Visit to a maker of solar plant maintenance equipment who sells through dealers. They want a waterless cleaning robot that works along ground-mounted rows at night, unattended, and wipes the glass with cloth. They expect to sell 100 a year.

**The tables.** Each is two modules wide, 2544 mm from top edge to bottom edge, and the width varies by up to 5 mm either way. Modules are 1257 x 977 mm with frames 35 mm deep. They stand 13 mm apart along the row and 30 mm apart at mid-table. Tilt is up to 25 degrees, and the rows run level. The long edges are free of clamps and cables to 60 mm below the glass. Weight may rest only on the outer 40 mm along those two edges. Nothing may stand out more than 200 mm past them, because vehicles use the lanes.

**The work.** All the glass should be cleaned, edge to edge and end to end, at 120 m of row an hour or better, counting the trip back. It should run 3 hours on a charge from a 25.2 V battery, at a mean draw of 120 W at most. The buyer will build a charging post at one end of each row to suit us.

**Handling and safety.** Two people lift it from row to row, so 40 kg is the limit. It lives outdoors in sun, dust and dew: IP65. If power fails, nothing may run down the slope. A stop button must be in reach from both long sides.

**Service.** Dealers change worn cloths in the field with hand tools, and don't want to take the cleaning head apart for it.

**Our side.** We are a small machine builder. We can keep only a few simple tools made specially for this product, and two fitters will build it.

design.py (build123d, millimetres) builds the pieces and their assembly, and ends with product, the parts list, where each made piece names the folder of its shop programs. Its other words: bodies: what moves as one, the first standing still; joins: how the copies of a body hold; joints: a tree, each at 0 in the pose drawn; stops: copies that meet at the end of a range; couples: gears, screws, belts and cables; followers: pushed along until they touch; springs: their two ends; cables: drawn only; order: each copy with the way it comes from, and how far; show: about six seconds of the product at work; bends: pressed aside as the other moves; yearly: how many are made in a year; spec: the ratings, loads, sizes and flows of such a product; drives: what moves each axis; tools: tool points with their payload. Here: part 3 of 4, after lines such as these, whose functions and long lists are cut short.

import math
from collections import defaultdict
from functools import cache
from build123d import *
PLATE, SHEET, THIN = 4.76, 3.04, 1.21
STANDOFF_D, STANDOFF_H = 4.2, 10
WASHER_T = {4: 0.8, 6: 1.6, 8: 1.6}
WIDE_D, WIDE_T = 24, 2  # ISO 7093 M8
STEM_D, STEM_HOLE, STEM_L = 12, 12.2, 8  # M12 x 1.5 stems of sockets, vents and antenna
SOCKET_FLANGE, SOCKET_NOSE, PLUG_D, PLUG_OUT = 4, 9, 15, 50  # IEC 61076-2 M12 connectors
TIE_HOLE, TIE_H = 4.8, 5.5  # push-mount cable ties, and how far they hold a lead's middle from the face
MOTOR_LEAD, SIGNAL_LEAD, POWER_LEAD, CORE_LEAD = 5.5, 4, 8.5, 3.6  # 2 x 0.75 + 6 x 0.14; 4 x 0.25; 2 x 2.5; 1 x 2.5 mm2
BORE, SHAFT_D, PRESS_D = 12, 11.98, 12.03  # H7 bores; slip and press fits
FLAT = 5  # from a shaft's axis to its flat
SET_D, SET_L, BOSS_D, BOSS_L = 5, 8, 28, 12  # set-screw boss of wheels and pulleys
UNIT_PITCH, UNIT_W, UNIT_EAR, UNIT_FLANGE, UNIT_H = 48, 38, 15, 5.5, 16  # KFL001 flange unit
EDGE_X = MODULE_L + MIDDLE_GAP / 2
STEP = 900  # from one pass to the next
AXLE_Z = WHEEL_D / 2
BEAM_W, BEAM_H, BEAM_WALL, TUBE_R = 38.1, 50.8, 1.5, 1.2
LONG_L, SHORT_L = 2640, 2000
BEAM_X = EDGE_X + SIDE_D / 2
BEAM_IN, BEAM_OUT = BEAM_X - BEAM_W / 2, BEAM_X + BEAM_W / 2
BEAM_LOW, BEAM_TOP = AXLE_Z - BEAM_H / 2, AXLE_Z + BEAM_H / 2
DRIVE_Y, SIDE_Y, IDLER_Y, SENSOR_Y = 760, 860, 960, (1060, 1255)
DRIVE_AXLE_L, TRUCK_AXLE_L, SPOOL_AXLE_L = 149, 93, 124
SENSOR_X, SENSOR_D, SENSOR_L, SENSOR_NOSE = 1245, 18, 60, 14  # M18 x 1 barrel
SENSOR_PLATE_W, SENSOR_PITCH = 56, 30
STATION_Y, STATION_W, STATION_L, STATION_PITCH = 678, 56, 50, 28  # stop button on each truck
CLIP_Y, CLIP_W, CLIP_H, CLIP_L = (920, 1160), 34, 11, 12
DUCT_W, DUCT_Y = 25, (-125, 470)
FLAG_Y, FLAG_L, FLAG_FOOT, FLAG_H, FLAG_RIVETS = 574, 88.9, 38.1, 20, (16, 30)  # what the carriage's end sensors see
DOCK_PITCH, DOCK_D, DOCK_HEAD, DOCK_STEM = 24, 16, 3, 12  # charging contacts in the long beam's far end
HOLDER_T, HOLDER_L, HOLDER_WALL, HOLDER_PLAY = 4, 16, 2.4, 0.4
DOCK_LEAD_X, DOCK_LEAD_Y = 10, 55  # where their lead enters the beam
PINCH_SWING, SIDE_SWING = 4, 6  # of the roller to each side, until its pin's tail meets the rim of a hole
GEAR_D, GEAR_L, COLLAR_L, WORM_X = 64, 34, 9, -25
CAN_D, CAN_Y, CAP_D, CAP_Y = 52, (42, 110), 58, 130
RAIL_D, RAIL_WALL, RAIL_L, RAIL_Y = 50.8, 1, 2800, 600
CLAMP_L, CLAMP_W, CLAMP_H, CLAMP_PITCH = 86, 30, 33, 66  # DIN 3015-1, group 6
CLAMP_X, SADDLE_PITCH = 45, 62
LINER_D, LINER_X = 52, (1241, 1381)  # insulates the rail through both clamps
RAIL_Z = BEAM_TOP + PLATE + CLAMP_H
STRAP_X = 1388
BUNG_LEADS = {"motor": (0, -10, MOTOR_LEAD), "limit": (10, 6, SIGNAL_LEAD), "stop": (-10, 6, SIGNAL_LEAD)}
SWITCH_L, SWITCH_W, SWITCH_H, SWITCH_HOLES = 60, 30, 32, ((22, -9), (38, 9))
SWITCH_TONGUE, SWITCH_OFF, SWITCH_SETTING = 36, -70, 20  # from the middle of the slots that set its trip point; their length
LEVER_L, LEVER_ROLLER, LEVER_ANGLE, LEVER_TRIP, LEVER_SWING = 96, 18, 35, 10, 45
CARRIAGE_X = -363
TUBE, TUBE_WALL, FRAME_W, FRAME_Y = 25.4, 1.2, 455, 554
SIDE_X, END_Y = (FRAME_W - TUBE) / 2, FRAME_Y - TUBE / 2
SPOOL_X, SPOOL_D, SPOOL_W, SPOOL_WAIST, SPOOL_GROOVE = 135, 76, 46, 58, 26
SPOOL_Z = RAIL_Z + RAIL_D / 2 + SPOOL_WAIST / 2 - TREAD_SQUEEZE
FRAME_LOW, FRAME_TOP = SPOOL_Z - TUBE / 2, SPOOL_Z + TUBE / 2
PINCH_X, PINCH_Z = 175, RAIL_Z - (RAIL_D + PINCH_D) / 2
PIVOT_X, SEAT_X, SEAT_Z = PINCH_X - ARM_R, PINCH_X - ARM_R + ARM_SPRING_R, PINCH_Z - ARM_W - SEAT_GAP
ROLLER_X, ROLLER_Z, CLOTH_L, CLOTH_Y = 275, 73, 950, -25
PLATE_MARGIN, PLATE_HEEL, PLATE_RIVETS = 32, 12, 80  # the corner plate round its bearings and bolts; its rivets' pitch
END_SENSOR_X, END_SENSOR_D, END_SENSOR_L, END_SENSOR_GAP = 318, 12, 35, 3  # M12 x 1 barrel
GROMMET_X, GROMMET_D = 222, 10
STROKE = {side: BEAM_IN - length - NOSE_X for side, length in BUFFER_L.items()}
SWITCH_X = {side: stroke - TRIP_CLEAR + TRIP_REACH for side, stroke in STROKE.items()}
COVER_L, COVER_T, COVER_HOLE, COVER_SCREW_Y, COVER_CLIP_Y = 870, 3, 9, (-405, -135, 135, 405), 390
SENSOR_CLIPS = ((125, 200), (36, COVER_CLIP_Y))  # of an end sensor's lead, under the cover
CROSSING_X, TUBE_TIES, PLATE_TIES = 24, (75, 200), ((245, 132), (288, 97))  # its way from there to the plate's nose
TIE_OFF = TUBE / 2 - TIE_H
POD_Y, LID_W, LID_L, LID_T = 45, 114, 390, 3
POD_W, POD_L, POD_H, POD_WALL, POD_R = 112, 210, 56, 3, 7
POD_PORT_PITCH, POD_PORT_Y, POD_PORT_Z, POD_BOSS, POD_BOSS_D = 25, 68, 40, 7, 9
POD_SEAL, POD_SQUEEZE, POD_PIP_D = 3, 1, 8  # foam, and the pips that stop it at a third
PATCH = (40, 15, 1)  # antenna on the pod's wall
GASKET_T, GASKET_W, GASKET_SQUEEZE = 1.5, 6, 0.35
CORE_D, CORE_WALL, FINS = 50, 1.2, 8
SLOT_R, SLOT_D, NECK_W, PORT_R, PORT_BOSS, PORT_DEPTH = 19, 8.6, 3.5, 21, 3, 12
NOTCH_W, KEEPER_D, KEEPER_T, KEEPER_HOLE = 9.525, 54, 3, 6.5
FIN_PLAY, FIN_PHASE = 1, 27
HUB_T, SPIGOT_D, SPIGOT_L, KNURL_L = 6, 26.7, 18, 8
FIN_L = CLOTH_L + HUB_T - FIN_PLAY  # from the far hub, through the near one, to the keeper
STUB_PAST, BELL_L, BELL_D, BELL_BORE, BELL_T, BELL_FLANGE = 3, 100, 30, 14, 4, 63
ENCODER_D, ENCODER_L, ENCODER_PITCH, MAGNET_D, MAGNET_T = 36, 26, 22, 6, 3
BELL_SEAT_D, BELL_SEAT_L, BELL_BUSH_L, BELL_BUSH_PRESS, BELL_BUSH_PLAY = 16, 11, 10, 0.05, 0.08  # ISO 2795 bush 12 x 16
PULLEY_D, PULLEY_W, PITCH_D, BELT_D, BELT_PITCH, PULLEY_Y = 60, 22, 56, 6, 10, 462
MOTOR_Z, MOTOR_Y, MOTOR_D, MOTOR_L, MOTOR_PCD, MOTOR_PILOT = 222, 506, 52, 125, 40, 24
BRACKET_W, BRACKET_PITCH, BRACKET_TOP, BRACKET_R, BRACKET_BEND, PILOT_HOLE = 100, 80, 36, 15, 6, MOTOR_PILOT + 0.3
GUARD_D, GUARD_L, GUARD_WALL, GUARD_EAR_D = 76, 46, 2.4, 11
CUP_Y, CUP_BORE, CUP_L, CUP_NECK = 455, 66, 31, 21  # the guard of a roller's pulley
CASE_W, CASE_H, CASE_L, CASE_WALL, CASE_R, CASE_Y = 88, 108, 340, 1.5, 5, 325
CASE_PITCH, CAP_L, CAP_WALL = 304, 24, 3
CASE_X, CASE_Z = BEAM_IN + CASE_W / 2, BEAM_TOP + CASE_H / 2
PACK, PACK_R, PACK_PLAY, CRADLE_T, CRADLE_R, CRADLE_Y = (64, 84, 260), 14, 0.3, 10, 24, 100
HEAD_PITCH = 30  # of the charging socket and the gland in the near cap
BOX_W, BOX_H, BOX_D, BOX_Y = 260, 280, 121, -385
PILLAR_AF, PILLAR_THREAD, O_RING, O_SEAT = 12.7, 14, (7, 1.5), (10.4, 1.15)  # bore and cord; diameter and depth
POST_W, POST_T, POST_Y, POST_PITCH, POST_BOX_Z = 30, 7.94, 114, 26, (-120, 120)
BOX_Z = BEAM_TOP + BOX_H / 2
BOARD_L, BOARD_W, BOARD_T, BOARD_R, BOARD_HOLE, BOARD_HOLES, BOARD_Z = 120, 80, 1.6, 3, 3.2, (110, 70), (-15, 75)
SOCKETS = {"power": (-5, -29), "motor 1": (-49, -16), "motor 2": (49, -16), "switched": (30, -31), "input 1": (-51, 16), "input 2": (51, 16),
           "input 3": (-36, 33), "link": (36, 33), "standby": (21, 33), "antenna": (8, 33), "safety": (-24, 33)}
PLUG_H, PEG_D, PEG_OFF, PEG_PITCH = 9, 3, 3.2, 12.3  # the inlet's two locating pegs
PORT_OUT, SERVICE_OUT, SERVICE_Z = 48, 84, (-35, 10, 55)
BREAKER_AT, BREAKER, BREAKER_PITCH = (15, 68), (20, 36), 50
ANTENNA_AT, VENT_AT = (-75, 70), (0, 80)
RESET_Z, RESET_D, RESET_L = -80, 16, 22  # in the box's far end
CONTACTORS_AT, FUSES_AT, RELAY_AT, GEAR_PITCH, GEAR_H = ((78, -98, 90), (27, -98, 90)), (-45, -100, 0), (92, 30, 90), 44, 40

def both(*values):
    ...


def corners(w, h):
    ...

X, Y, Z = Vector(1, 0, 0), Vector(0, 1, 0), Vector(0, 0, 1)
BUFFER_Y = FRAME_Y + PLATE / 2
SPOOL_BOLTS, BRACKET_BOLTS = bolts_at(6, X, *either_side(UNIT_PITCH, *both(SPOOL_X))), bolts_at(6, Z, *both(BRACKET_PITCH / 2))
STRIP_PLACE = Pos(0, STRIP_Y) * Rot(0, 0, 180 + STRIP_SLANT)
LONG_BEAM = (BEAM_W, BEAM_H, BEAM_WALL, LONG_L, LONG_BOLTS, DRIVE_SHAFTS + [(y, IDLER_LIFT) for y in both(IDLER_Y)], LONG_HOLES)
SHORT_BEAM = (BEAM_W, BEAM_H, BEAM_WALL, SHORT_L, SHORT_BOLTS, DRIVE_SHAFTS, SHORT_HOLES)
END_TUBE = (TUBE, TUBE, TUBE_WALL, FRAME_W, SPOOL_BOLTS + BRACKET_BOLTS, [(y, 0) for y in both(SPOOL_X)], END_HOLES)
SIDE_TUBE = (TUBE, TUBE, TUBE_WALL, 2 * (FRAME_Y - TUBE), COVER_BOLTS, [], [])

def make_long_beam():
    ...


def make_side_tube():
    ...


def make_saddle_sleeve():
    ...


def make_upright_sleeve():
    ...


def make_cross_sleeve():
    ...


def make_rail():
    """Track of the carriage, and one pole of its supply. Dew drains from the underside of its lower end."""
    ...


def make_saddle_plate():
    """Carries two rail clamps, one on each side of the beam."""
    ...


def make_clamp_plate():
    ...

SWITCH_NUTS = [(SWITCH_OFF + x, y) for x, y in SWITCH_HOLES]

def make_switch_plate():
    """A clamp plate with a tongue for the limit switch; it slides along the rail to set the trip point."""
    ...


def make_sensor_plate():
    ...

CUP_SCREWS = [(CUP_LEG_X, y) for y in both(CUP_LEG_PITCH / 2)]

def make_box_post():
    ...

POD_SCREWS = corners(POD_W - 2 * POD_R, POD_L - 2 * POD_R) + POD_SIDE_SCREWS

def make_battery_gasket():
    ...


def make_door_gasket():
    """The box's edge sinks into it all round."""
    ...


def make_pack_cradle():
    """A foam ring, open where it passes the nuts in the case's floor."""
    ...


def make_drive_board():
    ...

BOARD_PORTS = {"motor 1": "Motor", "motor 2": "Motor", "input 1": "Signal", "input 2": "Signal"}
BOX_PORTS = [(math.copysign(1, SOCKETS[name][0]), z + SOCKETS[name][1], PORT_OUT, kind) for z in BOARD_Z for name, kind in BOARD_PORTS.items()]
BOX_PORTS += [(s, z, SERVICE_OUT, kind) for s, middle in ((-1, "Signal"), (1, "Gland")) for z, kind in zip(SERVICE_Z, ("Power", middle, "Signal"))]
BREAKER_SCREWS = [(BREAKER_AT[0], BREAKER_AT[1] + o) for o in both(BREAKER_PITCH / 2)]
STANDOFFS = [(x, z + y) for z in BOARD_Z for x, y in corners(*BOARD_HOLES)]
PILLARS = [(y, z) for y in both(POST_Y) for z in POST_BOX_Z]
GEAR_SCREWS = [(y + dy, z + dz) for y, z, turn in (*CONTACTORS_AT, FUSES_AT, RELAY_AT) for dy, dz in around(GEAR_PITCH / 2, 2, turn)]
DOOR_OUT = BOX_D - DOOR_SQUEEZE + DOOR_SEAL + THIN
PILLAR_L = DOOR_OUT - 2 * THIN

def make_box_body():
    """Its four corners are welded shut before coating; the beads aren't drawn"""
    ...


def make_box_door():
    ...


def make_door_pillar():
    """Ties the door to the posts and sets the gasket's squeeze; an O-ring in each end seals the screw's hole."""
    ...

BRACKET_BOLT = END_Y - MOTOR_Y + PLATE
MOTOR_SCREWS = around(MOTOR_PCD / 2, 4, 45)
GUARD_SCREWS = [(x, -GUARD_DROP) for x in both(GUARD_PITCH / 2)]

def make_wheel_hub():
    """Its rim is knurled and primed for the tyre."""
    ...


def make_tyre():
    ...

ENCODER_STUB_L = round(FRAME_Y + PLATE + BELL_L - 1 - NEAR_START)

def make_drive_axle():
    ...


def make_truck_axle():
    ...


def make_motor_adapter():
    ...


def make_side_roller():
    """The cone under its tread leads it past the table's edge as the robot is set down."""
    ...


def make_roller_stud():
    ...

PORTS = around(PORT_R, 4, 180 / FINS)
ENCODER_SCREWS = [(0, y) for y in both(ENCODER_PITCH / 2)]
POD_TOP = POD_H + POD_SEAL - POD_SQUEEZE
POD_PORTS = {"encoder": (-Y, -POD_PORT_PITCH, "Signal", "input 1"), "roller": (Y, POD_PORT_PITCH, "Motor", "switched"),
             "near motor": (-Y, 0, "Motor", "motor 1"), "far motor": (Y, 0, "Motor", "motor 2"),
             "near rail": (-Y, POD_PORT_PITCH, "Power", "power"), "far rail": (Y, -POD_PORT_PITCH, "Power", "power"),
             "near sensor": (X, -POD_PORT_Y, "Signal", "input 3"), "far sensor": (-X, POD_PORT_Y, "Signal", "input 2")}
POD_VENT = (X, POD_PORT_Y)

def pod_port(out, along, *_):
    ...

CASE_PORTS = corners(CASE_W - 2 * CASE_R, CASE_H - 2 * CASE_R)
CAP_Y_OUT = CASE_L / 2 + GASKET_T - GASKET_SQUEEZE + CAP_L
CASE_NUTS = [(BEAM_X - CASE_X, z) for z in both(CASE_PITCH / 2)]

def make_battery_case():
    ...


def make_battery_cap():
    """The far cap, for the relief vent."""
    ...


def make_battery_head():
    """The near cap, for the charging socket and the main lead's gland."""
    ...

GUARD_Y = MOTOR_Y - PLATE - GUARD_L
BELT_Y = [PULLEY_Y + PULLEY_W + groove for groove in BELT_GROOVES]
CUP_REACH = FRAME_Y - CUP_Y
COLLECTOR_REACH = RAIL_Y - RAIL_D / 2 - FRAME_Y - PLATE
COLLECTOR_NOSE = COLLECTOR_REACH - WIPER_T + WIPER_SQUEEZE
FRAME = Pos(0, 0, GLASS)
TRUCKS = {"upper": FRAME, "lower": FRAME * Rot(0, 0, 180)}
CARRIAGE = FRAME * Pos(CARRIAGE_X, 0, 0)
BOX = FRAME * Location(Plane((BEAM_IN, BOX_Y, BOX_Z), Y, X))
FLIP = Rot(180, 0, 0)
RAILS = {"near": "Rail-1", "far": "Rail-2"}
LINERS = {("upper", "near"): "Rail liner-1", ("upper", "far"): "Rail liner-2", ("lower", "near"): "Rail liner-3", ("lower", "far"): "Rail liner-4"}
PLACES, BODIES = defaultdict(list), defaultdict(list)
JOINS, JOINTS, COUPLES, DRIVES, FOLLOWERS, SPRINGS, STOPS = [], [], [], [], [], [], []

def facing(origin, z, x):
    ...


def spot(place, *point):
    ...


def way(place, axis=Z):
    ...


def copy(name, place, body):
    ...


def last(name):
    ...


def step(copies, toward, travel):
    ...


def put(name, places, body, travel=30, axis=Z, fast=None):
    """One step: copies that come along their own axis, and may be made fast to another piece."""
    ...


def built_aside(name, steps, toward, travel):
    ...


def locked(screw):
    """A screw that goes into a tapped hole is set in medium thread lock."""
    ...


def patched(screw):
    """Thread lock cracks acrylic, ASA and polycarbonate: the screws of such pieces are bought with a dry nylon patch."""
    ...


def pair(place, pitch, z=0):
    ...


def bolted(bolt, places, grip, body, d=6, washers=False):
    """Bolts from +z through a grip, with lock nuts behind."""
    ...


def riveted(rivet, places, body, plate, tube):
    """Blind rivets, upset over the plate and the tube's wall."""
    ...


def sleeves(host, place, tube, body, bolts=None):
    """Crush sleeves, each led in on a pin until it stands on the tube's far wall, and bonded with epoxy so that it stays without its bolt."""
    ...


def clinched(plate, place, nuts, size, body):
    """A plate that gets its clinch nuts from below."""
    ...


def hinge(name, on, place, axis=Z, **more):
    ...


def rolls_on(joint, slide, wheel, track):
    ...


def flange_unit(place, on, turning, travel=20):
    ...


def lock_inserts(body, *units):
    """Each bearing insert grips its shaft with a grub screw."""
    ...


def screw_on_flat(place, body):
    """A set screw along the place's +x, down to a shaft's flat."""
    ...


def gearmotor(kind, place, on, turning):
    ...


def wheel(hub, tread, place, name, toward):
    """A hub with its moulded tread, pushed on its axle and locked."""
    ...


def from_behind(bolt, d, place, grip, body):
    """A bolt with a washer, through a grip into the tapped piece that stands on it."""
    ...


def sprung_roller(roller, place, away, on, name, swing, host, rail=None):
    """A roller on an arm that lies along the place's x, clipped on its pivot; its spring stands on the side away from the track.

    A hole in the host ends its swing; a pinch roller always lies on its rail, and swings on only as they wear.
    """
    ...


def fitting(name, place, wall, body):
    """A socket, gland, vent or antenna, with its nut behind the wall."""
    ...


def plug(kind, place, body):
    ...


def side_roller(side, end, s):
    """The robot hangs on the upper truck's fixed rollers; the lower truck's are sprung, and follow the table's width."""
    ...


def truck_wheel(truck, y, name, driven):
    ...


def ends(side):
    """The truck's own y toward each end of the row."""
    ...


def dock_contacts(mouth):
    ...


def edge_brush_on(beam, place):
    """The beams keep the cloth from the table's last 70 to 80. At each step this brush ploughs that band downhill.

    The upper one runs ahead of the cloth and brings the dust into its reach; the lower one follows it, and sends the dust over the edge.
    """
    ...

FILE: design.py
def truck(side, beam, tube):
    """One side roller at each end: it passes joints of up to 30 between modules, and takes a wider gap for the row's end."""
    base, length = TRUCKS[side], tube[3]
    middle, flag = base * Pos(BEAM_X, 0, AXLE_Z), base * Pos(BEAM_IN, -FLAG_Y, AXLE_Z) * Rot(0, 0, 180)
    steps = [put(beam, middle, "frame"), *sleeves(last(beam), middle, tube, "frame"), put("End flag", flag, "frame", axis=X),
             riveted("Beam rivet", [flag * facing((PLATE, y, 0), X, Y) for y in FLAG_RIVETS], "frame", last("End flag"), last(beam))]
    for end, s in ends(side):
        mouth = base * facing((BEAM_X, s * length / 2, AXLE_Z), s * Y, X)
        steps += dock_contacts(mouth) if (side, end) == ("upper", "far") else [put("Beam plug", mouth, "frame", fast=(last(beam), "press"))]
        steps += side_roller(side, end, s) + truck_wheel(base, s * DRIVE_Y, f"{side} {end} wheel", True)
        if side == "upper":
            steps += truck_wheel(base, s * IDLER_Y, f"{end} bridging wheel", False)
        if s > 0:
            steps += edge_brush_on(last(beam), base * Pos(BEAM_X, 0, BEAM_LOW) * STRIP_PLACE)
        steps += [put("Buffer" if side == "upper" else "Short buffer", base * facing((BEAM_IN, s * BUFFER_Y, AXLE_Z), -X, Y), "frame"),
                  put(patched("Bolt M6x45"), base * facing((BEAM_OUT, s * BUFFER_Y, AXLE_Z), X, Y), "frame", 50)]
        saddle = base * Pos(BEAM_X, s * RAIL_Y, BEAM_TOP)
        slots = pair(saddle * Rot(0, 0, 90), SADDLE_PITCH, PLATE)  # under the rail a spanner holds the heads; the nuts turn from below
        steps += [*clinched("Saddle plate", saddle, corners(2 * CLAMP_X, CLAMP_PITCH), 6, "frame"), put("Wide washer", slots, "frame"),
                  *bolted("Hex bolt M8x70", [p * Pos(0, 0, WIDE_T) for p in slots], WIDE_T + PLATE + BEAM_H, "frame", 8, True),
                  put("Clamp half", [saddle * Pos(x, 0, PLATE + CLAMP_H) * FLIP for x in both(CLAMP_X)], "frame", 40, -Z,
                      (LINERS[side, end], "clamp"))]
    return steps


def rail_liners(side):
    """Shrunk on without a seam, so that wet dust in the clamps' splits can't join a rail to the bolts."""
    return [put("Rail liner", TRUCKS[side] * facing((LINER_X[0], s * RAIL_Y, RAIL_Z), X, Y), "frame", 170, fast=(RAILS[end], "press"))
            for end, s in ends(side)]


def rail_clamps(side):
    """Clamps, plugs and the limit switch at one truck."""
    steps = []
    for end, s in ends(side):
        rail = RAILS[end]
        for x in both(CLAMP_X):
            clamp = TRUCKS[side] * Pos(BEAM_X + x, s * RAIL_Y, RAIL_Z)
            top, switched = clamp * Pos(0, 0, CLAMP_H), x < 0 and s > 0
            slid, across = top * Pos(SWITCH_X[side] - SWITCH_OFF - BEAM_X - x, 0), top * Rot(0, 0, 90)
            steps.append(put("Clamp half", clamp, "frame", 40, fast=(LINERS[side, end], "clamp")))
            if not switched:
                steps += [put("Clamp plate", top, "frame"), put(locked("Bolt M6x80"), pair(across, CLAMP_PITCH, SHEET), "frame", 90)]
            else:
                steps += [*clinched("Switch plate", slid, SWITCH_NUTS, 4, "frame"), put("Washer M6", pair(across, CLAMP_PITCH, PLATE), "frame"),
                          put(locked("Bolt M6x85"), pair(across, CLAMP_PITCH, PLATE + WASHER_T[6]), "frame", 95)]
                switch, name = slid * Pos(SWITCH_OFF, 0, PLATE), f"{side} limit lever"
                steps += [step([copy("Limit switch", switch, "frame"), copy("Limit lever", switch * Rot(0, 0, -90 - LEVER_ANGLE), name)],
                               way(switch), 30),
                          put(locked("Screw M4x40"), [switch * Pos(*hole, SWITCH_H) for hole in SWITCH_HOLES], "frame", 45)]
                hinge(name, "frame", switch, range=[0, LEVER_SWING])  # a pass ends at 6 degrees, and the buffer stops it at 20
                FOLLOWERS.append({"joint": name, "between": [last("Limit lever"), "Side tube-2" if side == "upper" else "Side tube-1"],
                                  "toward": -1})
        if side == "upper":
            steps.append(put("Rail terminal", FRAME * facing((STRAP_X, s * RAIL_Y, RAIL_Z), X, Z), "frame", fast=(rail, "clamp")))
        mouth = FRAME * Rot(0, 0, 0 if side == "upper" else 180) * facing((RAIL_L / 2, s * RAIL_Y, RAIL_Z), X, Y)
        steps.append(put("Rail plug" if end == "near" else "Far rail plug", mouth, "frame", fast=(rail, "press")))
    return steps


def edge_sensors():
    steps = []
    for y in both(*SENSOR_Y):
        plate, sensor = FRAME * Pos(BEAM_X, y, BEAM_LOW - SHEET), FRAME * Pos(SENSOR_X, y, 0)
        steps += [put("Sensor plate", plate, "frame", axis=-Z),
                  *bolted("Bolt M6x65", pair(plate * Rot(0, 0, 90), SENSOR_PITCH, SHEET + BEAM_H), SHEET + BEAM_H, "frame"),
                  put("Edge sensor", sensor * Pos(0, 0, SENSOR_NOSE), "frame"),
                  put("Sensor nut", sensor * Pos(0, 0, BEAM_LOW), "frame", 50),
                  put("Sensor nut", sensor * Pos(0, 0, BEAM_LOW - SHEET) * FLIP, "frame", 16)]
    return steps + [put("Cable clip", [FRAME * Pos(BEAM_X, y, BEAM_TOP) for y in both(*CLIP_Y)], "frame", fast=("Long beam-1", "glue")),
                    put("Cable duct", FRAME * Pos(BEAM_OUT + DUCT_W / 2, sum(DUCT_Y) / 2, AXLE_Z), "frame", axis=X,
                        fast=("Long beam-1", "glue"))]


def battery():
    case = FRAME * facing((CASE_X, CASE_Y, CASE_Z), Y, X)
    steps = [put("Battery case", case, "frame"),
             put("Blind nut", [FRAME * Pos(BEAM_X, CASE_Y + y, BEAM_TOP + CASE_WALL) for _, y in CASE_NUTS], "frame", 10,
                 fast=("Battery case-1", "press"))]
    JOINS.extend([nut, "Battery case-1", "glue"] for nut in steps[-1]["put"])  # clinched wet, in sealant
    pack = [put("Battery pack", case, "frame")]
    for s in (-1, 1):
        pack.append(put("Pack cradle", case * Pos(0, 0, s * CRADLE_Y), "frame", 40, s * Z, ("Battery pack-1", "glue")))
        JOINS.append([last("Pack cradle"), "Battery case-1", "press"])
    steps += built_aside("cradled pack", pack, way(case), CASE_L)
    for s, cap, ports in ((-1, "Battery head", {"Charge socket": -HEAD_PITCH / 2, "Gland": HEAD_PITCH / 2}),
                          (1, "Battery cap", {"Relief vent": 0})):
        face = FRAME * facing((CASE_X, CASE_Y + s * CAP_Y_OUT, CASE_Z), s * Y, X)
        fitted = [put(cap, face * FLIP, "frame")]
        for name, x in ports.items():
            fitted += fitting(name, face * Pos(x, 0, 0), CAP_WALL, "frame")
        steps += [put("Battery gasket", face * Pos(0, 0, GASKET_SQUEEZE / 2 - CAP_L - GASKET_T), "frame"),
                  *built_aside(cap.lower(), fitted, way(face), 70),
                  put(patched("Screw M4x35"), [face * Pos(*p) for p in CASE_PORTS], "frame", 40)]
    under = [FRAME * Pos(BEAM_X, CASE_Y + y, BEAM_LOW) * FLIP for _, y in CASE_NUTS]
    return built_aside("battery", steps, [0, 0, 1], 40) + [put("Washer M6", under, "frame"),
                                                           put(locked("Bolt M6x60"), [p * Pos(0, 0, WASHER_T[6]) for p in under], "frame",
                                                               70)]


def board(place, body):
    return [put("Drive board", place, body, 130),
            put(patched("Screw M3x6"), [place * Pos(*p, BOARD_T) for p in corners(*BOARD_HOLES)], body, 130)]


BOARDS = [BOX * Pos(0, z, STANDOFF_H) for z in BOARD_Z]


def box_port(s, up, out):
    return BOX * facing((s * BOX_W / 2, up, out), s * X, Z)


def frame_plugs():
    return [plug(kind, box_port(*at), "frame") for *at, kind in BOX_PORTS if kind != "Gland"] + [plug("Charge", PLACES["Charge socket"][0], "frame")]


def control_box():
    pressed = ("Box body-1", "press")  # clinched
    top = lambda x, out: BOX * facing((x, BOX_H / 2, out), Y, X)
    inside = Pos(0, 0, -THIN) * FLIP
    steps = [put("Box body", BOX, "frame"), put("Standoff", [BOX * Pos(*p) for p in STANDOFFS], "frame", 15, -Z, pressed),
             put("Clinch nut M4", [top(*p) * inside for p in BREAKER_SCREWS], "frame", 10, fast=pressed)]
    for *at, kind in BOX_PORTS:
        steps += fitting(kind if kind == "Gland" else f"{kind} socket", box_port(*at), THIN, "frame")
    steps += fitting("Antenna", top(*ANTENNA_AT), THIN, "frame")
    steps += fitting("Vent", BOX * facing((VENT_AT[0], -BOX_H / 2, VENT_AT[1]), -Y, X), THIN, "frame")
    for name, places in (("Contactor", CONTACTORS_AT), ("Fuse block", [FUSES_AT]), ("Safety relay", [RELAY_AT])):
        steps.append(put(name, [BOX * Pos(y, z, THIN) * Rot(0, 0, turn) for y, z, turn in places], "frame", 130))
    reset = box_port(1, RESET_Z, SERVICE_OUT)
    steps += [put("Sealing screw", [BOX * Pos(*p) * FLIP for p in GEAR_SCREWS], "frame"),
              step([copy("Reset button", reset, "frame"), copy("Reset button cap", reset, "frame")], way(reset), 30),
              put("Reset button nut", reset * inside, "frame", 25)]
    for place in BOARDS[:2]:
        steps += board(place, "frame")
    steps += [put("Breaker", top(*BREAKER_AT), "frame", 45),
              put("Sealing screw", [top(*p) * Pos(0, 0, 3) for p in BREAKER_SCREWS], "frame")]
    pillars = [BOX * Pos(*p, THIN + PILLAR_L / 2) for p in PILLARS]
    sealed = [put("Door pillar", pillars, "frame")]
    sealed += [put("O-ring", [p * Pos(0, 0, s * (PILLAR_L - O_SEAT[1]) / 2) for p in pillars], "frame", 10, s * Z) for s in (-1, 1)]
    steps += [*built_aside("pillars", sealed, way(BOX), 130),
              put("Box post", [BOX * Pos(y, 0, -POST_T) for y in both(POST_Y)], "frame", axis=-Z),
              put(locked("Button screw M6x20"), [BOX * Pos(*p, -POST_T) * FLIP for p in PILLARS], "frame")]
    door = BOX * Pos(0, 0, DOOR_OUT) * Rot(0, 180, 0)
    lined = [put("Box door", door, "frame"), put("Door gasket", door * Pos(0, 0, THIN), "frame", fast=("Box door-1", "glue"))]
    steps += [*built_aside("door", lined, way(BOX), 40),
              put(locked("Button screw M6x12"), [BOX * Pos(*p, DOOR_OUT) for p in PILLARS], "frame")]
    feet = [BOX * Pos(y, AXLE_Z - BOX_Z + z, -POST_T) * FLIP for y, z in corners(2 * POST_Y, POST_PITCH)]
    return built_aside("control box", steps, [0, 0, 1], 70) + bolted("Button screw M6x55", feet, POST_T + BEAM_W, "frame")


def truck_stop(side, s):
    face = TRUCKS[side] * facing((BEAM_OUT, s * STATION_Y, AXLE_Z), X, Y)
    return [step([copy("Stop station", face, "frame"), copy("Stop station head", face * Pos(0, 0, STATION_L), "frame")], way(face), 60),
            put(patched("Bolt M6x45"), pair(face * Pos(0, 0, -BEAM_W) * FLIP, STATION_PITCH), "frame", 50)]

def carriage_corner(sx, sy):
    """Plate, collector, spool wheel and pinch roller; the lower corners are driven."""
    end, side = "near" if sy < 0 else "far", "lower" if sx < 0 else "upper"
    name, rail, tube = f"{end} {side} spool", RAILS[end], f"End tube-{1 if sy < 0 else 2}"
    outside = lambda x, z: CARRIAGE * facing((sx * x, sy * (FRAME_Y + PLATE), z), sy * Y, -sy * X)
    outer, inner = outside(SPOOL_X, SPOOL_Z), CARRIAGE * facing((sx * SPOOL_X, sy * (FRAME_Y - TUBE), SPOOL_Z), -sy * Y, sy * X)
    plate = CARRIAGE * facing((0, sy * BUFFER_Y, 0), -sx * Y, sx * X)
    units, holder = [flange_unit(outer, "carriage", name)], outside(SPOOL_X, RAIL_Z)
    steps = [put("Corner plate", plate, "carriage", axis=-sx * sy * Z),
             # The rivets locate the plate, and keep it when the bolts are out
             riveted("Frame rivet", pair(outer, PLATE_RIVETS), "carriage", last("Corner plate"), tube),
             step([copy("Collector", holder, "carriage"), copy("Carbon brush", holder, "carriage")], way(holder), 40),
             put("Collector nut", holder * Pos(0, 0, -PLATE) * FLIP, "carriage", 35),
             put("Wiper", holder * Pos(0, 0, COLLECTOR_NOSE), "carriage", fast=(last("Collector"), "glue")), *units]
    bolts = pair(outer, UNIT_PITCH, UNIT_FLANGE)
    if sx < 0:
        steps += [gearmotor("Traverse", inner, "carriage", name), put(patched("Bolt M6x45"), bolts, "carriage", 50)]
        DRIVES.append({"joint": name, "by": [last("Traverse motor"), last("Traverse output")], "rated": 1.9, "peak": 3.6, "speed": 450,
                       "brake": True})  # spring-applied, on the motor's shaft
    else:
        units.append(flange_unit(inner, "carriage", name))
        steps += [units[1], *bolted("Bolt M6x50", bolts, TUBE + PLATE + 2 * UNIT_FLANGE, "carriage")]
    flat = Vector(way(inner, -X))
    hub = CARRIAGE * facing((sx * SPOOL_X, sy * (RAIL_Y + SPOOL_W / 2), SPOOL_Z), sy * Y, flat)
    axle = "Drive axle" if sx < 0 else "Spool axle"
    steps.append(put(axle, hub * Pos(0, 0, BOSS_L - 1) * FLIP, name, DRIVE_AXLE_L, -Z))
    steps += lock_inserts(name, *units)
    steps += wheel("Spool hub", "Spool tread", hub, name, Z)
    if sx < 0:
        steps.append(screw_on_flat(inner * Pos(0, 0, GEAR_L + COLLAR_L / 2) * Rot(0, 0, 180), name))
    hinge(name, "carriage", CARRIAGE * facing((sx * SPOOL_X, sy * RAIL_Y, SPOOL_Z), Y, X))
    rolls_on(name, "traverse", last("Spool tread"), rail)
    pinch = CARRIAGE * facing((sx * PINCH_X, sy * (FRAME_Y + PLATE), PINCH_Z), sy * Y, sx * X)
    pivot, seat = outside(PIVOT_X, PINCH_Z), outside(SEAT_X, SEAT_Z) * Rot(0, 0, 180)
    steps += [put("Pivot stud", pivot, "carriage"), *from_behind("Bolt M6x20", 6, pivot, PLATE, "carriage"),
              *sprung_roller("Pinch roller", pinch, -Z, "carriage", f"{end} {side} pinch roller", PINCH_SWING, last("Corner plate"), rail),
              put("Spring seat", seat, "carriage", axis=Y), *from_behind("Bolt M6x20", 6, seat, PLATE, "carriage")]
    rolls_on(f"{end} {side} pinch roller", "traverse", last("Pinch roller"), rail)
    if sx != sy:
        nose = outside(END_SENSOR_X, AXLE_Z)
        steps += [put("End sensor", nose * Pos(0, 0, FLAG_Y - END_SENSOR_GAP - FRAME_Y - PLATE), "carriage", 40),
                  put("End sensor nut", nose, "carriage", 20), put("End sensor nut", nose * Pos(0, 0, -PLATE) * FLIP, "carriage", 25)]
        ties = [Vector(sx * x, sy * FRAME_Y, z) for x, z in PLATE_TIES]
        steps.append(put("Cable tie", [CARRIAGE * facing(p, -sy * Y, ties[1] - ties[0]) for p in ties], "carriage", 10,
                         fast=(last("Corner plate"), "press")))
    return steps


def belt_place(sx):
    return CARRIAGE * facing((0, BELT_Y[sx > 0], MOTOR_Z), Y, Vector(sx * ROLLER_X, 0, ROLLER_Z - MOTOR_Z))


def cup_place(sx):
    return CARRIAGE * facing((sx * ROLLER_X, CUP_Y, ROLLER_Z), Y, Vector(-sx * ROLLER_X, 0, MOTOR_Z - ROLLER_Z))


def cloth_roller(sx):
    """Built aside with its bearings, and lifted into the slots of the corner plates."""
    name = "lower roller" if sx < 0 else "upper roller"
    core = CARRIAGE * facing((sx * ROLLER_X, CLOTH_Y, ROLLER_Z), -Y, X) * Rot(0, 0, FIN_PHASE)
    slots = [core * Pos(0, 0, HUB_T / 2) * Rot(0, 0, 360 * k / FINS) for k in range(FINS)]
    corded = [put("Fin", slots, name), put("Fin cord", [slot * Pos(SLOT_R, 0, 0) for slot in slots], name, FIN_L + 10)]
    JOINS.extend([fin, cord, "sew"] for fin, cord in zip(corded[0]["put"], corded[1]["put"]))
    steps = [put("Roller core", core, name), *built_aside(f"{name} fins", corded, way(core), FIN_L + 10)]
    for sy, stub in ((-1, "Encoder stub" if sx < 0 else "Idle stub"), (1, "Pulley stub")):
        hub = (core if sy < 0 else core * Rot(0, 0, 360 / FINS) * FLIP) * Pos(0, 0, CLOTH_L / 2)
        flange = "Notched hub" if sy < 0 else "Roller hub"
        inner = [put(flange, hub, name), put(stub, hub * Pos(0, 0, -SPIGOT_L), name, 180, -Z, (last(flange), "press"))]
        if stub == "Encoder stub":
            inner.append(put("Magnet", hub * Pos(0, 0, ENCODER_STUB_L - SPIGOT_L - MAGNET_T), name, 10, fast=(last(stub), "glue")))
        steps += [*built_aside(f"{name} {stub.lower()}", inner, way(hub), 30),
                  put(locked("Screw M3x16"), [hub * Pos(*p, HUB_T) for p in PORTS], name)]
        if sy < 0:
            keeper = hub * Pos(0, 0, HUB_T + KEEPER_T)
            steps += [put("Fin keeper", keeper, name, 170), screw_on_flat(keeper * Pos(SHAFT_D / 2 - FLAT, 0, BOSS_L / 2), name)]
        else:
            pulley = hub * Pos(0, 0, PULLEY_Y + PULLEY_W - CLOTH_Y - CLOTH_L / 2)
            steps += [put("Pulley", pulley, name, 110), screw_on_flat(pulley * Pos(0, 0, BOSS_L / 2), name)]
            COUPLES.append({"follows": name, "drive": "roller motor", "between": [last("Pulley"), "Pulley-1"],
                            "belt": f"Belt-{1 if sx < 0 else 2}"})
            cup = [put("Roller guard", cup_place(sx), "carriage"),
                   put("Insert M4", [cup_place(sx) * Pos(*p, CUP_REACH) for p in CUP_SCREWS], "carriage", 10, fast=(last("Roller guard"), "press"))]
            steps += built_aside(f"{name} guard", cup, way(hub), 110)
        unit = flange_unit(CARRIAGE * facing((sx * ROLLER_X, sy * FRAME_Y, ROLLER_Z), -sy * Y, X), "carriage", name, 130)
        steps.append({**unit, "from": [0, sy, 0]})
        steps += lock_inserts(name, unit)
    hinge(name, "carriage", core, -Z)
    return built_aside(name, steps, [0, 0, -1], 150)


def roller_bolts(sx, sy):
    face = CARRIAGE * facing((sx * ROLLER_X, sy * (FRAME_Y + PLATE), ROLLER_Z), sy * Y, X)
    if sx > 0 or sy > 0:
        return [put("Washer M6", pair(face, UNIT_PITCH), "carriage"),
                *bolted("Bolt M6x20", pair(face, UNIT_PITCH, WASHER_T[6]), WASHER_T[6] + PLATE + UNIT_FLANGE, "carriage")]
    bell = [put("Encoder bell", face, "carriage"),
            put("Encoder bush", face * Pos(0, 0, BELL_L - BELL_SEAT_L), "carriage", 15, fast=(last("Encoder bell"), "press"))]
    return [*built_aside("encoder bell", bell, way(face), 110),
            *bolted("Bolt M6x25", pair(face, UNIT_PITCH, BELL_T), BELL_T + PLATE + UNIT_FLANGE, "carriage"),
            put("Roller encoder", face * Pos(0, 0, BELL_L), "carriage"),
            put(locked("Screw M3x35"), [face * Pos(*p, BELL_L + ENCODER_L) for p in ENCODER_SCREWS], "carriage", 40),
            put("Grommet", CARRIAGE * facing((-GROMMET_X, -BUFFER_Y, ROLLER_Z), -Y, X), "carriage", 15, fast=("Corner plate-1", "snap"))]


def cup_bolts(sx):
    """Hexagon heads, which a spanner reaches beside the rail."""
    seats = [cup_place(sx) * Pos(*p, CUP_REACH + PLATE) for p in CUP_SCREWS]
    return [put("Washer M4", seats, "carriage"), put(patched("Hex bolt M4x16"), [p * Pos(0, 0, WASHER_T[4]) for p in seats], "carriage", 18)]


def roller_drive():
    """One motor turns both rollers, by two round belts."""
    bracket, motor = CARRIAGE * Pos(0, MOTOR_Y - PLATE, FRAME_TOP), CARRIAGE * facing((0, MOTOR_Y, MOTOR_Z), Y, Z)
    pulley = motor * Pos(0, 0, PULLEY_Y + PULLEY_W - MOTOR_Y)
    hinge("roller motor", "carriage", motor)
    DRIVES.append({"joint": "roller motor", "by": ["Roller motor-1", "Roller motor shaft-1"], "rated": 2.6, "peak": 5, "speed": 1020,
                   "brake": False})
    return [put("Motor bracket", bracket, "carriage"),
            *bolted("Bolt M6x40", pair(bracket * Pos(0, BRACKET_BOLT, 0), BRACKET_PITCH, PLATE), PLATE + TUBE, "carriage"),
            step([copy("Roller motor", motor, "carriage"), copy("Roller motor shaft", motor, "roller motor")], way(motor), 60),
            put(locked("Screw M5x12"), [motor * Pos(*p, -PLATE) * FLIP for p in MOTOR_SCREWS], "carriage"),
            put("Pulley", pulley, "roller motor", 45, -Z), screw_on_flat(pulley * Pos(0, 0, BOSS_L / 2), "roller motor")]


def pulley_guard():
    guard = CARRIAGE * facing((0, GUARD_Y, MOTOR_Z), Y, -X)
    steps = [put("Pulley guard", guard, "carriage"),
             put("Insert M4", [guard * Pos(*p, GUARD_L) for p in GUARD_SCREWS], "carriage", 10, fast=("Pulley guard-1", "press"))]
    return [*built_aside("guard", steps, [0, -1, 0], GUARD_L + 10),
            put(patched("Button screw M4x16"), [guard * Pos(*p, GUARD_L + PLATE) for p in GUARD_SCREWS], "carriage", 20)]


COVER_Z = FRAME_LOW - COVER_T
POD = CARRIAGE * Pos(0, POD_Y, COVER_Z - POD_TOP)
POD_ANTENNA = POD * facing((POD_WALL - POD_W / 2, 0, POD_PORT_Z), X, Y)
BOARDS.append(POD * Pos(0, 0, POD_WALL + POD_BOSS) * Rot(0, 0, 90))


def covered_pod():
    melted = ("Pod-1", "press")  # heat-set, knurled inserts
    steps = [put("Pod", POD, "carriage"),
             put("Insert M3", [BOARDS[2] * Pos(*p) for p in corners(*BOARD_HOLES)], "carriage", 10, fast=melted),
             put("Insert M4", [POD * Pos(*p, POD_TOP) for p in POD_SCREWS], "carriage", 10, fast=melted)]
    for out, along, kind, _ in POD_PORTS.values():
        port = POD * pod_port(out, along)
        steps += [*fitting(f"{kind} socket", port, POD_WALL, "carriage"), plug(kind, port, "carriage")]
    steps += fitting("Vent", POD * pod_port(*POD_VENT), POD_WALL, "carriage")
    clips = [(-s * x, s * y) for s in (-1, 1) for x, y in ((0, COVER_CLIP_Y), *SENSOR_CLIPS)]
    lid = CARRIAGE * Pos(0, POD_Y, FRAME_LOW)
    steps += [*board(BOARDS[2], "carriage"), put("Pod antenna", POD_ANTENNA, "carriage", 10, fast=("Pod-1", "glue")),
              put("Pod gasket", POD * Pos(0, 0, POD_TOP - POD_SEAL), "carriage"),
              put("Cover", CARRIAGE * Pos(0, 0, COVER_Z), "carriage"),
              put("Pod plate", lid, "carriage"), put("Washer M4", [lid * Pos(*p, LID_T) for p in POD_SCREWS], "carriage"),
              put(patched("Button screw M4x16"), [lid * Pos(*p, LID_T + WASHER_T[4]) for p in POD_SCREWS], "carriage"),
              put("Cable clip", [CARRIAGE * Pos(*p, COVER_Z) * FLIP for p in clips], "carriage", fast=("Cover-1", "glue"))]
    heads = [CARRIAGE * Pos(x, y, FRAME_TOP) for x in both(SIDE_X) for y in COVER_SCREW_Y]
    return built_aside("covered pod", steps, [0, 0, -1], 60) + bolted("Button screw M4x35", heads, TUBE + COVER_T, "carriage", 4, True)


def carriage():
    welded = [put("Side tube", [CARRIAGE * Pos(x, 0, SPOOL_Z) for x in both(SIDE_X)], "carriage")]
    for s in (-1, 1):
        welded.append(put("End tube", CARRIAGE * Pos(0, s * END_Y, SPOOL_Z) * Rot(0, 0, 90 * s), "carriage", axis=X))
        JOINS.extend([last("End tube"), f"Side tube-{k}", "weld"] for k in (1, 2))  # TIG fillets
    steps = built_aside("carriage frame", welded, [0, 0, 1], 30)
    for k, place in enumerate(PLACES["Side tube"]):
        steps += sleeves(f"Side tube-{k + 1}", place, SIDE_TUBE, "carriage")
    for k, sy in enumerate((-1, 1)):
        steps += sleeves(f"End tube-{k + 1}", PLACES["End tube"][k], END_TUBE, "carriage", SPOOL_BOLTS + BRACKET_BOLTS * k)
        for sx in (-1, 1):
            steps.append(put("Frame plug", CARRIAGE * facing((sx * FRAME_W / 2, sy * END_Y, SPOOL_Z), sx * X, Y), "carriage",
                             fast=(f"End tube-{k + 1}", "press")))
            if sx < 0 or sy < 0:  # for the leads of the end sensors and of the roller encoder
                ties = [(CROSSING_X, END_Y - TIE_OFF, Y), *[(x, END_Y + TIE_OFF, X) for x in TUBE_TIES]]
                steps.append(put("Cable tie", [CARRIAGE * facing((sx * x, sy * y, FRAME_LOW), -Z, along) for x, y, along in ties],
                                 "carriage", 10, fast=(f"End tube-{k + 1}", "press")))
    steps += covered_pod() + roller_drive()
    for sx in (-1, 1):
        steps += carriage_corner(sx, -1) + carriage_corner(sx, 1) + cloth_roller(sx)
        steps += roller_bolts(sx, -1) + roller_bolts(sx, 1) + cup_bolts(sx)
    # An endless belt is laid on its roller's pulley before the guard goes over that, and stretched onto the motor's last
    return steps + [{"put": [copy("Belt", belt_place(sx), "carriage")], "in_place": "wound"} for sx in (-1, 1)] + pulley_guard()


DOWN_END, UP_END = -STROKE["lower"] - CARRIAGE_X, STROKE["upper"] - CARRIAGE_X
JOINTS.append({"name": "travel", "type": "slide", "on": "table", "moves": "frame", "at": spot(FRAME, EDGE_X, 0, 0), "axis": [0, 1, 0],
               "range": [-STEP, STEP], "lifts_off": True})
JOINTS.append({"name": "traverse", "type": "slide", "on": "frame", "moves": "carriage", "at": spot(CARRIAGE, 0, 0, RAIL_Z),
               "axis": [1, 0, 0], "range": [DOWN_END, UP_END]})
TABLE = {"put": [copy("Module table", FRAME, "table")]}
ROBOT = [*truck("upper", "Long beam", LONG_BEAM), *truck_stop("upper", -1), *edge_sensors(), *battery(), *control_box(),
         *built_aside("rails", [put("Rail", [FRAME * facing((0, y, RAIL_Z), X, Y) for y in both(RAIL_Y)], "frame"), *rail_liners("upper")],
                      [0, 0, 1], 100), *rail_clamps("upper"),
         *built_aside("carriage", carriage(), [-1, 0, 0], RAIL_L / 2 + 100), *rail_liners("lower"),
         *built_aside("short truck", truck("lower", "Short beam", SHORT_BEAM) + truck_stop("lower", 1), [0, 0, -1], 150), *rail_clamps("lower"),
         *frame_plugs()]
ORDER = [TABLE, *built_aside("robot", ROBOT, [0, 0, 1], 100)]


# ================================================================ wiring
def lead(body, d, *points):
    """A cable along straight runs, its corners rounded to a little over three diameters."""
    points, through = [Vector(p) for p in points], []
    runs = [(b - a).normalized() for a, b in zip(points, points[1:])]
    through.append((points[0], runs[0]))
    for corner, before, after in zip(points[1:], runs, runs[1:]):
        cut = 3.3 * d * math.tan(math.radians(before.get_angle(after)) / 2)
        through += [(corner - before * cut, before), (corner + after * cut, after)] if cut > 0.05 else [(corner, before)]
    through.append((points[-1], runs[-1]))
    return {"d": d, "finish": "black rubber" if d > 5 else "grey plastic",
            "through": [[body, [round(v, 2) for v in p], [round(v, 3) for v in t]] for p, t in through]}


def on(place, *points):
    return [spot(place, *p) for p in points]


def socket(k, name, rise, plug=PLUG_H):
    """The plug in a board's socket, and a point straight over it."""
    return on(BOARDS[k], (*SOCKETS[name], BOARD_T + plug), (*SOCKETS[name], BOARD_T + rise))


def to_stem(port, run=0):
    """The last run to the back of a socket."""
    return on(port, *[(0, 0, -STEM_L - run)] * bool(run), (0, 0, -STEM_L))


def from_plug(port, beyond):
    return on(port, (0, 0, PLUG_OUT), (0, 0, beyond))


def board_port(k, name):
    """The box's socket in line with one of a board's."""
    x, y = SOCKETS[name]
    return box_port(math.copysign(1, x), BOARD_Z[k] + y, PORT_OUT)


def service_port(s, k):
    return box_port(s, SERVICE_Z[k], SERVICE_OUT)


def from_board(k, name, beyond):
    return from_plug(board_port(k, name), beyond)


def from_gear(at, along, up, out):
    return on(BOX, (at[0] + along, at[1] + up, THIN + GEAR_H), (at[0] + along, at[1] + up, out))


def to_motor(gearmotor_place, loop):
    """The last bend and the inlet in a gearmotor's cap."""
    y, z = (CAN_Y[1] + CAP_Y) / 2, (GEAR_L + CAP_D) / 2
    return on(gearmotor_place, (WORM_X, y, z + loop), (WORM_X, y, z))


def to_sensor(y, lane):
    s, over = math.copysign(1, y), BEAM_TOP + 22
    return on(FRAME, (BEAM_X + lane, s * 715, BEAM_TOP + 5), (BEAM_X + lane, y - s * 65, BEAM_TOP + 5), (BEAM_IN, y - s * 30, over),
              (SENSOR_X, y, over), (SENSOR_X, y, SENSOR_NOSE + SENSOR_L))


def along_duct(x, z, drop, past):
    return on(FRAME, (BEAM_OUT + x, BOX_Y + BOX_W / 2 + drop, AXLE_Z + z), (BEAM_OUT + x, DUCT_Y[1] + past, AXLE_Z + z))


def along_rail(s, name, start, end):
    y, z, _ = BUNG_LEADS[name]
    return on(FRAME * Pos(0, s * RAIL_Y + y, RAIL_Z + z), (RAIL_L / 2 + start, 0), (-RAIL_L / 2 - end, 0))


def to_terminal(s):
    return on(FRAME, (STRAP_X, s * RAIL_Y, RAIL_Z + 67), (STRAP_X, s * RAIL_Y, RAIL_Z + RAIL_D / 2 + 14))


def from_pod(name):
    """From a plug in one end of the pod to the clip under the cover."""
    out, along = POD_PORTS[name][:2]
    return from_plug(POD * pod_port(out, along), 65) + on(CARRIAGE, (9 * along / POD_PORT_PITCH, out.Y * (COVER_CLIP_Y - 40), UNDER_COVER))


def under_end_tube(x):
    """Straight from the cover to the end tube, far from the cloth and under the belts, and through the ties along it."""
    z = FRAME_LOW - TIE_H
    return [(CROSSING_X, END_Y - TUBE, z), (CROSSING_X, TIE_LANE, z), (x, TIE_LANE, z)]


def to_end_sensor(end, s):
    """From the pod's side through two clips under the cover, and tied to the end tube and the corner plate."""
    (x0, z0), (x1, z1) = PLATE_TIES
    (clip_x, clip_y), fall = SENSOR_CLIPS[0], (z0 - z1) / (x1 - x0)
    run = [*[(clip_x, clip_y + y, UNDER_COVER) for y in both(20)], *[(CROSSING_X, y, UNDER_COVER) for y in (COVER_CLIP_Y - 30, COVER_L / 2)],
           *under_end_tube(x0 - (FRAME_LOW - TIE_H - z0) / fall), (x1 + 6, TIE_LANE, z1 - 6 * fall),
           (END_SENSOR_X, END_Y, ROLLER_Z), (END_SENSOR_X, END_Y, AXLE_Z + END_SENSOR_D / 2)]
    return from_plug(POD * pod_port(*POD_PORTS[f"{end} sensor"]), clip_x - POD_W / 2) + on(CARRIAGE, *[(-s * x, s * y, z) for x, y, z in run])


def jumper(d, out, start, end):
    """Between two terminals of the switchgear."""
    return lead("frame", d, *from_gear(*start, out), *from_gear(*end, out)[::-1])


PIGTAIL = {"Motor": 5, "Signal": 3, "Power": CORE_LEAD}
UPPER_NEAR, UPPER_FAR, LOWER_NEAR, LOWER_FAR = PLACES["Travel encoder"]
LANE, TIE_LANE, SWITCH_Z, UNDER_COVER = 10.7, FRAME_Y - TIE_H, RAIL_Z + CLAMP_H + PLATE + 18, COVER_Z - 5.5
SWITCH_BACK = {side: x + SWITCH_L - SWITCH_W / 2 for side, x in SWITCH_X.items()}
FIRST, SECOND = CONTACTORS_AT
COLLECTOR_BACK, POD_RISE = FRAME_Y + PLATE - COLLECTOR_REACH, POD_PORT_Z - POD_WALL - POD_BOSS - BOARD_T
CHARGE_PORT, PACK_LEAD_X, DOCK_LANE = PLACES["Charge socket"][0], CASE_X + HEAD_PITCH / 2, BEAM_X + DOCK_LEAD_X
CABLES = [
    # Pack to breaker: plugged to the pack, and threaded through both glands by its other end, which has ferrules
    lead("frame", POWER_LEAD, *on(BOX, (BREAKER_AT[0], BOX_H / 2 - 36, 79), (BREAKER_AT[0], SERVICE_Z[1], 79)),
         *on(service_port(1, 1), (0, 0, -30), (0, 0, 65)),
         *on(FRAME, (1376, -110, 73), (1352, -20, 73), (PACK_LEAD_X, 55, CASE_Z), (PACK_LEAD_X, CASE_Y - PACK[2] / 2, CASE_Z))),
    # Pack to charging socket, and from there inside the long beam to the dock contacts
    lead("frame", MOTOR_LEAD, *on(CHARGE_PORT, (0, 0, PACK[2] / 2 - CAP_Y_OUT)), *to_stem(CHARGE_PORT)),
    lead("frame", MOTOR_LEAD, *from_plug(CHARGE_PORT, CASE_Y - CAP_Y_OUT - DOCK_LEAD_Y),
         *on(FRAME, (DOCK_LANE, DOCK_LEAD_Y, AXLE_Z - 16), (DOCK_LANE, LONG_L / 2 - 40, AXLE_Z - 16),
             (BEAM_X, LONG_L / 2 - 18, AXLE_Z - DOCK_PITCH / 2), (BEAM_X, LONG_L / 2 + HOLDER_T - DOCK_STEM, AXLE_Z - DOCK_PITCH / 2))),
    # In the box: breaker, both contactors, fuses and boards; the standby feed from ahead of the contactors
    *[lead("frame", CORE_LEAD, *on(BOX, (BREAKER_AT[0] + o, BOX_H / 2 - 36, 58), (BREAKER_AT[0] + o, 30, 58)),
           *from_gear(FIRST, o - 8, 22, 66)[::-1]) for o in both(4)],
    *[jumper(CORE_LEAD, 58, (FIRST, -10, o - 18), (SECOND, 10, o - 18)) for o in both(4)],
    *[jumper(CORE_LEAD, 58, (SECOND, -10, o - 6), (FUSES_AT, 33, o - 4)) for o in both(4)],
    jumper(SIGNAL_LEAD, 70, (FIRST, -10, 12), (FUSES_AT, 33, 14)),
    lead("frame", MOTOR_LEAD, *from_gear(FUSES_AT, 20, 10, 64), *socket(0, "power", 52)[::-1]),
    lead("frame", MOTOR_LEAD, *from_gear(FUSES_AT, 5, 10, 74), *socket(1, "power", 58)[::-1]),
    lead("frame", 3, *from_gear(FUSES_AT, -10, 12, 100), *on(BOX, (-20, 60, 60)), *socket(1, "standby", 36)[::-1]),
    # Safety relay: supply, both stop buttons, reset, the limit switches' first contacts, coils and mirror contacts, and its report to board 2
    jumper(3, 110, (FUSES_AT, -18, 12), (RELAY_AT, -14, -34)),
    lead("frame", PIGTAIL["Signal"], *from_gear(RELAY_AT, -14, -4, 104), *to_stem(service_port(-1, 1), 32)),
    lead("frame", 3, *from_gear(RELAY_AT, 0, -34, 72), *on(box_port(1, RESET_Z, SERVICE_OUT), (0, 0, -RESET_L - 16), (0, 0, -RESET_L))),
    lead("frame", 2, *from_gear(RELAY_AT, -14, 6, 100), *to_stem(service_port(-1, 2), 12)),
    lead("frame", 2, *from_gear(RELAY_AT, 12, 6, SERVICE_OUT), *to_stem(service_port(1, 2), 12)),
    jumper(SIGNAL_LEAD, 62, (RELAY_AT, 10, -35), (FIRST, 12, 22)),
    jumper(SIGNAL_LEAD, 58, (FIRST, -10, 0), (SECOND, 10, 0)),
    lead("frame", 2, *from_gear(SECOND, 10, 22, 52), *socket(1, "standby", 30)[::-1]),
    lead("frame", 3, *from_gear(RELAY_AT, -14, 16, 56), *socket(1, "safety", 30)[::-1]),
    # Link and antenna
    lead("frame", 3, *socket(0, "link", 26), *socket(1, "link", 26)[::-1]),
    lead("frame", 1.4, *on(BOX, (ANTENNA_AT[0], BOX_H / 2 - 8, ANTENNA_AT[1]), (ANTENNA_AT[0], BOX_H / 2 - 22, ANTENNA_AT[1])),
         *socket(1, "antenna", 22, plug=3.5)[::-1]),
    # Pigtails of the box's sockets
    *[lead("frame", PIGTAIL[kind], *socket(k, name, PORT_OUT - STANDOFF_H - BOARD_T), *to_stem(board_port(k, name)))
      for k in (0, 1) for name, kind in BOARD_PORTS.items()],
    *[lead("frame", PIGTAIL["Signal"], *socket(k, "input 3", rise), *to_stem(service_port(s, 2), 32)) for k, s, rise in ((1, -1, 58), (0, 1, 82))],
    lead("frame", CORE_LEAD, *from_gear(FUSES_AT, -25, 0, SERVICE_OUT), *to_stem(service_port(-1, 0), 32)),
    lead("frame", CORE_LEAD, *from_gear(FUSES_AT, -10, -12, 92), *to_stem(service_port(1, 0), 32)),
    # Travel motors with their encoders; the short truck's leads run inside the rails, gripped by the bungs
    lead("frame", MOTOR_LEAD, *from_board(0, "motor 1", 70), *on(FRAME, (1437, -700, 178)), *to_motor(UPPER_NEAR, 30)),
    lead("frame", MOTOR_LEAD, *from_board(0, "motor 2", 72), *along_duct(19, -6, 72, 30), *on(FRAME, (1437, 580, AXLE_Z - 6)),
         *to_motor(UPPER_FAR, 30)),
    lead("frame", MOTOR_LEAD, *from_board(1, "motor 1", 74), *on(FRAME, (1440, -RAIL_Y, 235)), *along_rail(-1, "motor", 40, 37),
         *to_motor(LOWER_NEAR, 30)),
    lead("frame", MOTOR_LEAD, *from_board(1, "motor 2", 92), *along_duct(19, 5, 92, 22), *on(FRAME, (1437, 548, AXLE_Z + 5)),
         *along_rail(1, "motor", 37, 37), *to_motor(LOWER_FAR, 30)),
    # Edge sensors
    lead("frame", SIGNAL_LEAD, *from_board(0, "input 1", 85), *on(FRAME, (BEAM_X - LANE, -665, 170)), *to_sensor(-SENSOR_Y[0], -LANE)),
    lead("frame", SIGNAL_LEAD, *from_board(1, "input 1", 70), *on(FRAME, (BEAM_X + LANE, -675, 180)), *to_sensor(-SENSOR_Y[1], LANE)),
    lead("frame", SIGNAL_LEAD, *from_board(0, "input 2", 82), *along_duct(5, -8, 82, 15),
         *on(FRAME, (1352, 535, 42), (1352, 650, 42), (1352, 665, 96), (BEAM_X - LANE, 682, 96)), *to_sensor(SENSOR_Y[0], -LANE)),
    lead("frame", SIGNAL_LEAD, *from_board(1, "input 2", 102), *along_duct(5, -3, 102, 15),
         *on(FRAME, (1348, 535, 52), (1348, 660, 52), (1348, 680, 89)), *to_sensor(SENSOR_Y[1], LANE)),
    # Limit switches and stop buttons; the upper button's station passes both channels on to the lower one
    lead("frame", SIGNAL_LEAD, *from_plug(service_port(-1, 2), 70), *on(FRAME, (1450, 10 - RAIL_Y, 250)), *along_rail(-1, "limit", 50, 22),
         *on(FRAME, (-RAIL_L / 2 - 22, -RAIL_Y, SWITCH_Z), (-SWITCH_BACK["lower"], -RAIL_Y, SWITCH_Z))),
    lead("frame", SIGNAL_LEAD, *from_plug(service_port(1, 2), 110), *along_duct(5, 2, 110, 15),
         *on(FRAME, (1400, 535, AXLE_Z), (1400, 545, SWITCH_Z), (1330, RAIL_Y, SWITCH_Z), (SWITCH_BACK["upper"], RAIL_Y, SWITCH_Z))),
    lead("frame", SIGNAL_LEAD, *from_plug(service_port(-1, 1), 70),
         *on(FRAME, *[(BEAM_OUT + STATION_L / 2, -10 - STATION_Y, z) for z in (200, AXLE_Z + STATION_W / 2)])),
    lead("frame", SIGNAL_LEAD, *on(FRAME, *[(BEAM_OUT + STATION_L / 2, 10 - STATION_Y, z) for z in (AXLE_Z + STATION_W / 2, 165)],
                                   (1428, -10 - RAIL_Y, 165)), *along_rail(-1, "stop", 28, 24),
         *on(FRAME, (-RAIL_L / 2 - 24, -645, RAIL_Z), (-BEAM_OUT - STATION_L / 2, -STATION_Y, RAIL_Z),
             (-BEAM_OUT - STATION_L / 2, -STATION_Y, AXLE_Z + STATION_W / 2))),
    # Supply of the rails
    lead("frame", CORE_LEAD, *from_plug(service_port(-1, 0), 56), *to_terminal(-1)),
    lead("frame", CORE_LEAD, *from_plug(service_port(1, 0), 64), *along_duct(5, 7, 64, 10),
         *on(FRAME, (1412, 525, 64), (1412, 555, RAIL_Z + 67)), *to_terminal(1)),
    # In the pod: antenna and pigtails
    lead("carriage", 1.4, *socket(2, "antenna", POD_RISE, plug=3.5), *on(POD_ANTENNA, (SOCKETS["antenna"][0], 0, PATCH[2]))),
    *[lead("carriage", PIGTAIL[kind], *socket(2, name, POD_RISE), *to_stem(POD * pod_port(out, along), 10))
      for out, along, kind, name in POD_PORTS.values()],
    # On the carriage: traverse motors, roller motor, collectors and the links between them, end sensors and roller encoder
    *[lead("carriage", MOTOR_LEAD, *from_pod(f"{end} motor"),
           *on(CARRIAGE, (0, s * 405, UNDER_COVER), (0, s * 450, 142), (s * WORM_X - SPOOL_X, s * 450, 142)),
           *to_motor(motor, 32.6)) for (end, s), motor in zip(ends("upper"), PLACES["Traverse encoder"])],
    lead("carriage", MOTOR_LEAD, *from_pod("roller"),
         *on(CARRIAGE, (9, 415, UNDER_COVER), (30, 450, 135), (62, 510, 135), (62, 510, MOTOR_Z), (62, 600, MOTOR_Z),
             (MOTOR_D / 2 - 2, 600, MOTOR_Z))),
    *[lead("carriage", CORE_LEAD, *from_pod(f"{end} rail"),
           *on(CARRIAGE, (-9 * s, s * 405, UNDER_COVER), *[(-9 * s, s * y, RAIL_Z + 1.9) for y in (460, 510)], (SPOOL_X, s * 510, RAIL_Z + 1.9),
               (SPOOL_X, s * COLLECTOR_BACK, RAIL_Z + 1.9))) for end, s in ends("upper")],
    *[lead("carriage", CORE_LEAD, *on(CARRIAGE * Pos(0, 0, RAIL_Z - 1.9), (SPOOL_X, s * COLLECTOR_BACK), (SPOOL_X, s * 510), (-SPOOL_X, s * 510),
                                      (-SPOOL_X, s * COLLECTOR_BACK))) for s in (-1, 1)],
    *[lead("carriage", SIGNAL_LEAD, *to_end_sensor(end, s)) for end, s in ends("upper")],
    lead("carriage", SIGNAL_LEAD, *from_pod("encoder"),
         *on(CARRIAGE * Rot(0, 0, 180), (9, 415, UNDER_COVER), *under_end_tube(GROMMET_X), (GROMMET_X, 535, ROLLER_Z),
             (GROMMET_X, 672, ROLLER_Z), (ROLLER_X - ENCODER_D / 2, 672, ROLLER_Z))),
]

if __name__ == "__main__":
    assembly = Compound(children=[
        *[place * make_long_beam() for place in PLACES["Long beam"]],  # Long beam
        *[place * make_cross_sleeve() for place in PLACES["Cross sleeve"]],  # Cross sleeve
        *[place * make_saddle_sleeve() for place in PLACES["Saddle sleeve"]],  # Saddle sleeve
        *[place * make_upright_sleeve() for place in PLACES["Upright sleeve"]],  # Upright sleeve

        *[place * make_motor_adapter() for place in PLACES["Motor adapter"]],  # Motor adapter
        *[place * make_drive_axle() for place in PLACES["Drive axle"]],  # Drive axle
        *[place * make_wheel_hub() for place in PLACES["Wheel hub"]],  # Wheel hub
        *[place * make_tyre() for place in PLACES["Tyre"]],  # Tyre
        *[place * make_truck_axle() for place in PLACES["Truck axle"]],  # Truck axle
        *[place * make_roller_stud() for place in PLACES["Roller stud"]],  # Roller stud
        *[place * make_side_roller() for place in PLACES["Side roller"]],  # Side roller
        *[place * make_saddle_plate() for place in PLACES["Saddle plate"]],  # Saddle plate
        *[place * make_sensor_plate() for place in PLACES["Sensor plate"]],  # Sensor plate
        *[place * make_battery_case() for place in PLACES["Battery case"]],  # Battery case
        *[place * make_pack_cradle() for place in PLACES["Pack cradle"]],  # Pack cradle
        *[place * make_battery_gasket() for place in PLACES["Battery gasket"]],  # Battery gasket
        *[place * make_battery_head() for place in PLACES["Battery head"]],  # Battery head
        *[place * make_battery_cap() for place in PLACES["Battery cap"]],  # Battery cap
        *[place * make_box_body() for place in PLACES["Box body"]],  # Box body
        *[place * make_drive_board() for place in PLACES["Drive board"]],  # Drive board
        *[place * make_door_pillar() for place in PLACES["Door pillar"]],  # Door pillar
        *[place * make_box_post() for place in PLACES["Box post"]],  # Box post
        *[place * make_box_door() for place in PLACES["Box door"]],  # Box door
        *[place * make_door_gasket() for place in PLACES["Door gasket"]],  # Door gasket
        *[place * make_rail() for place in PLACES["Rail"]],  # Rail
        *[place * make_clamp_plate() for place in PLACES["Clamp plate"]],  # Clamp plate
        *[place * make_switch_plate() for place in PLACES["Switch plate"]],  # Switch plate
        *[place * make_side_tube() for place in PLACES["Side tube"]],  # Side tube
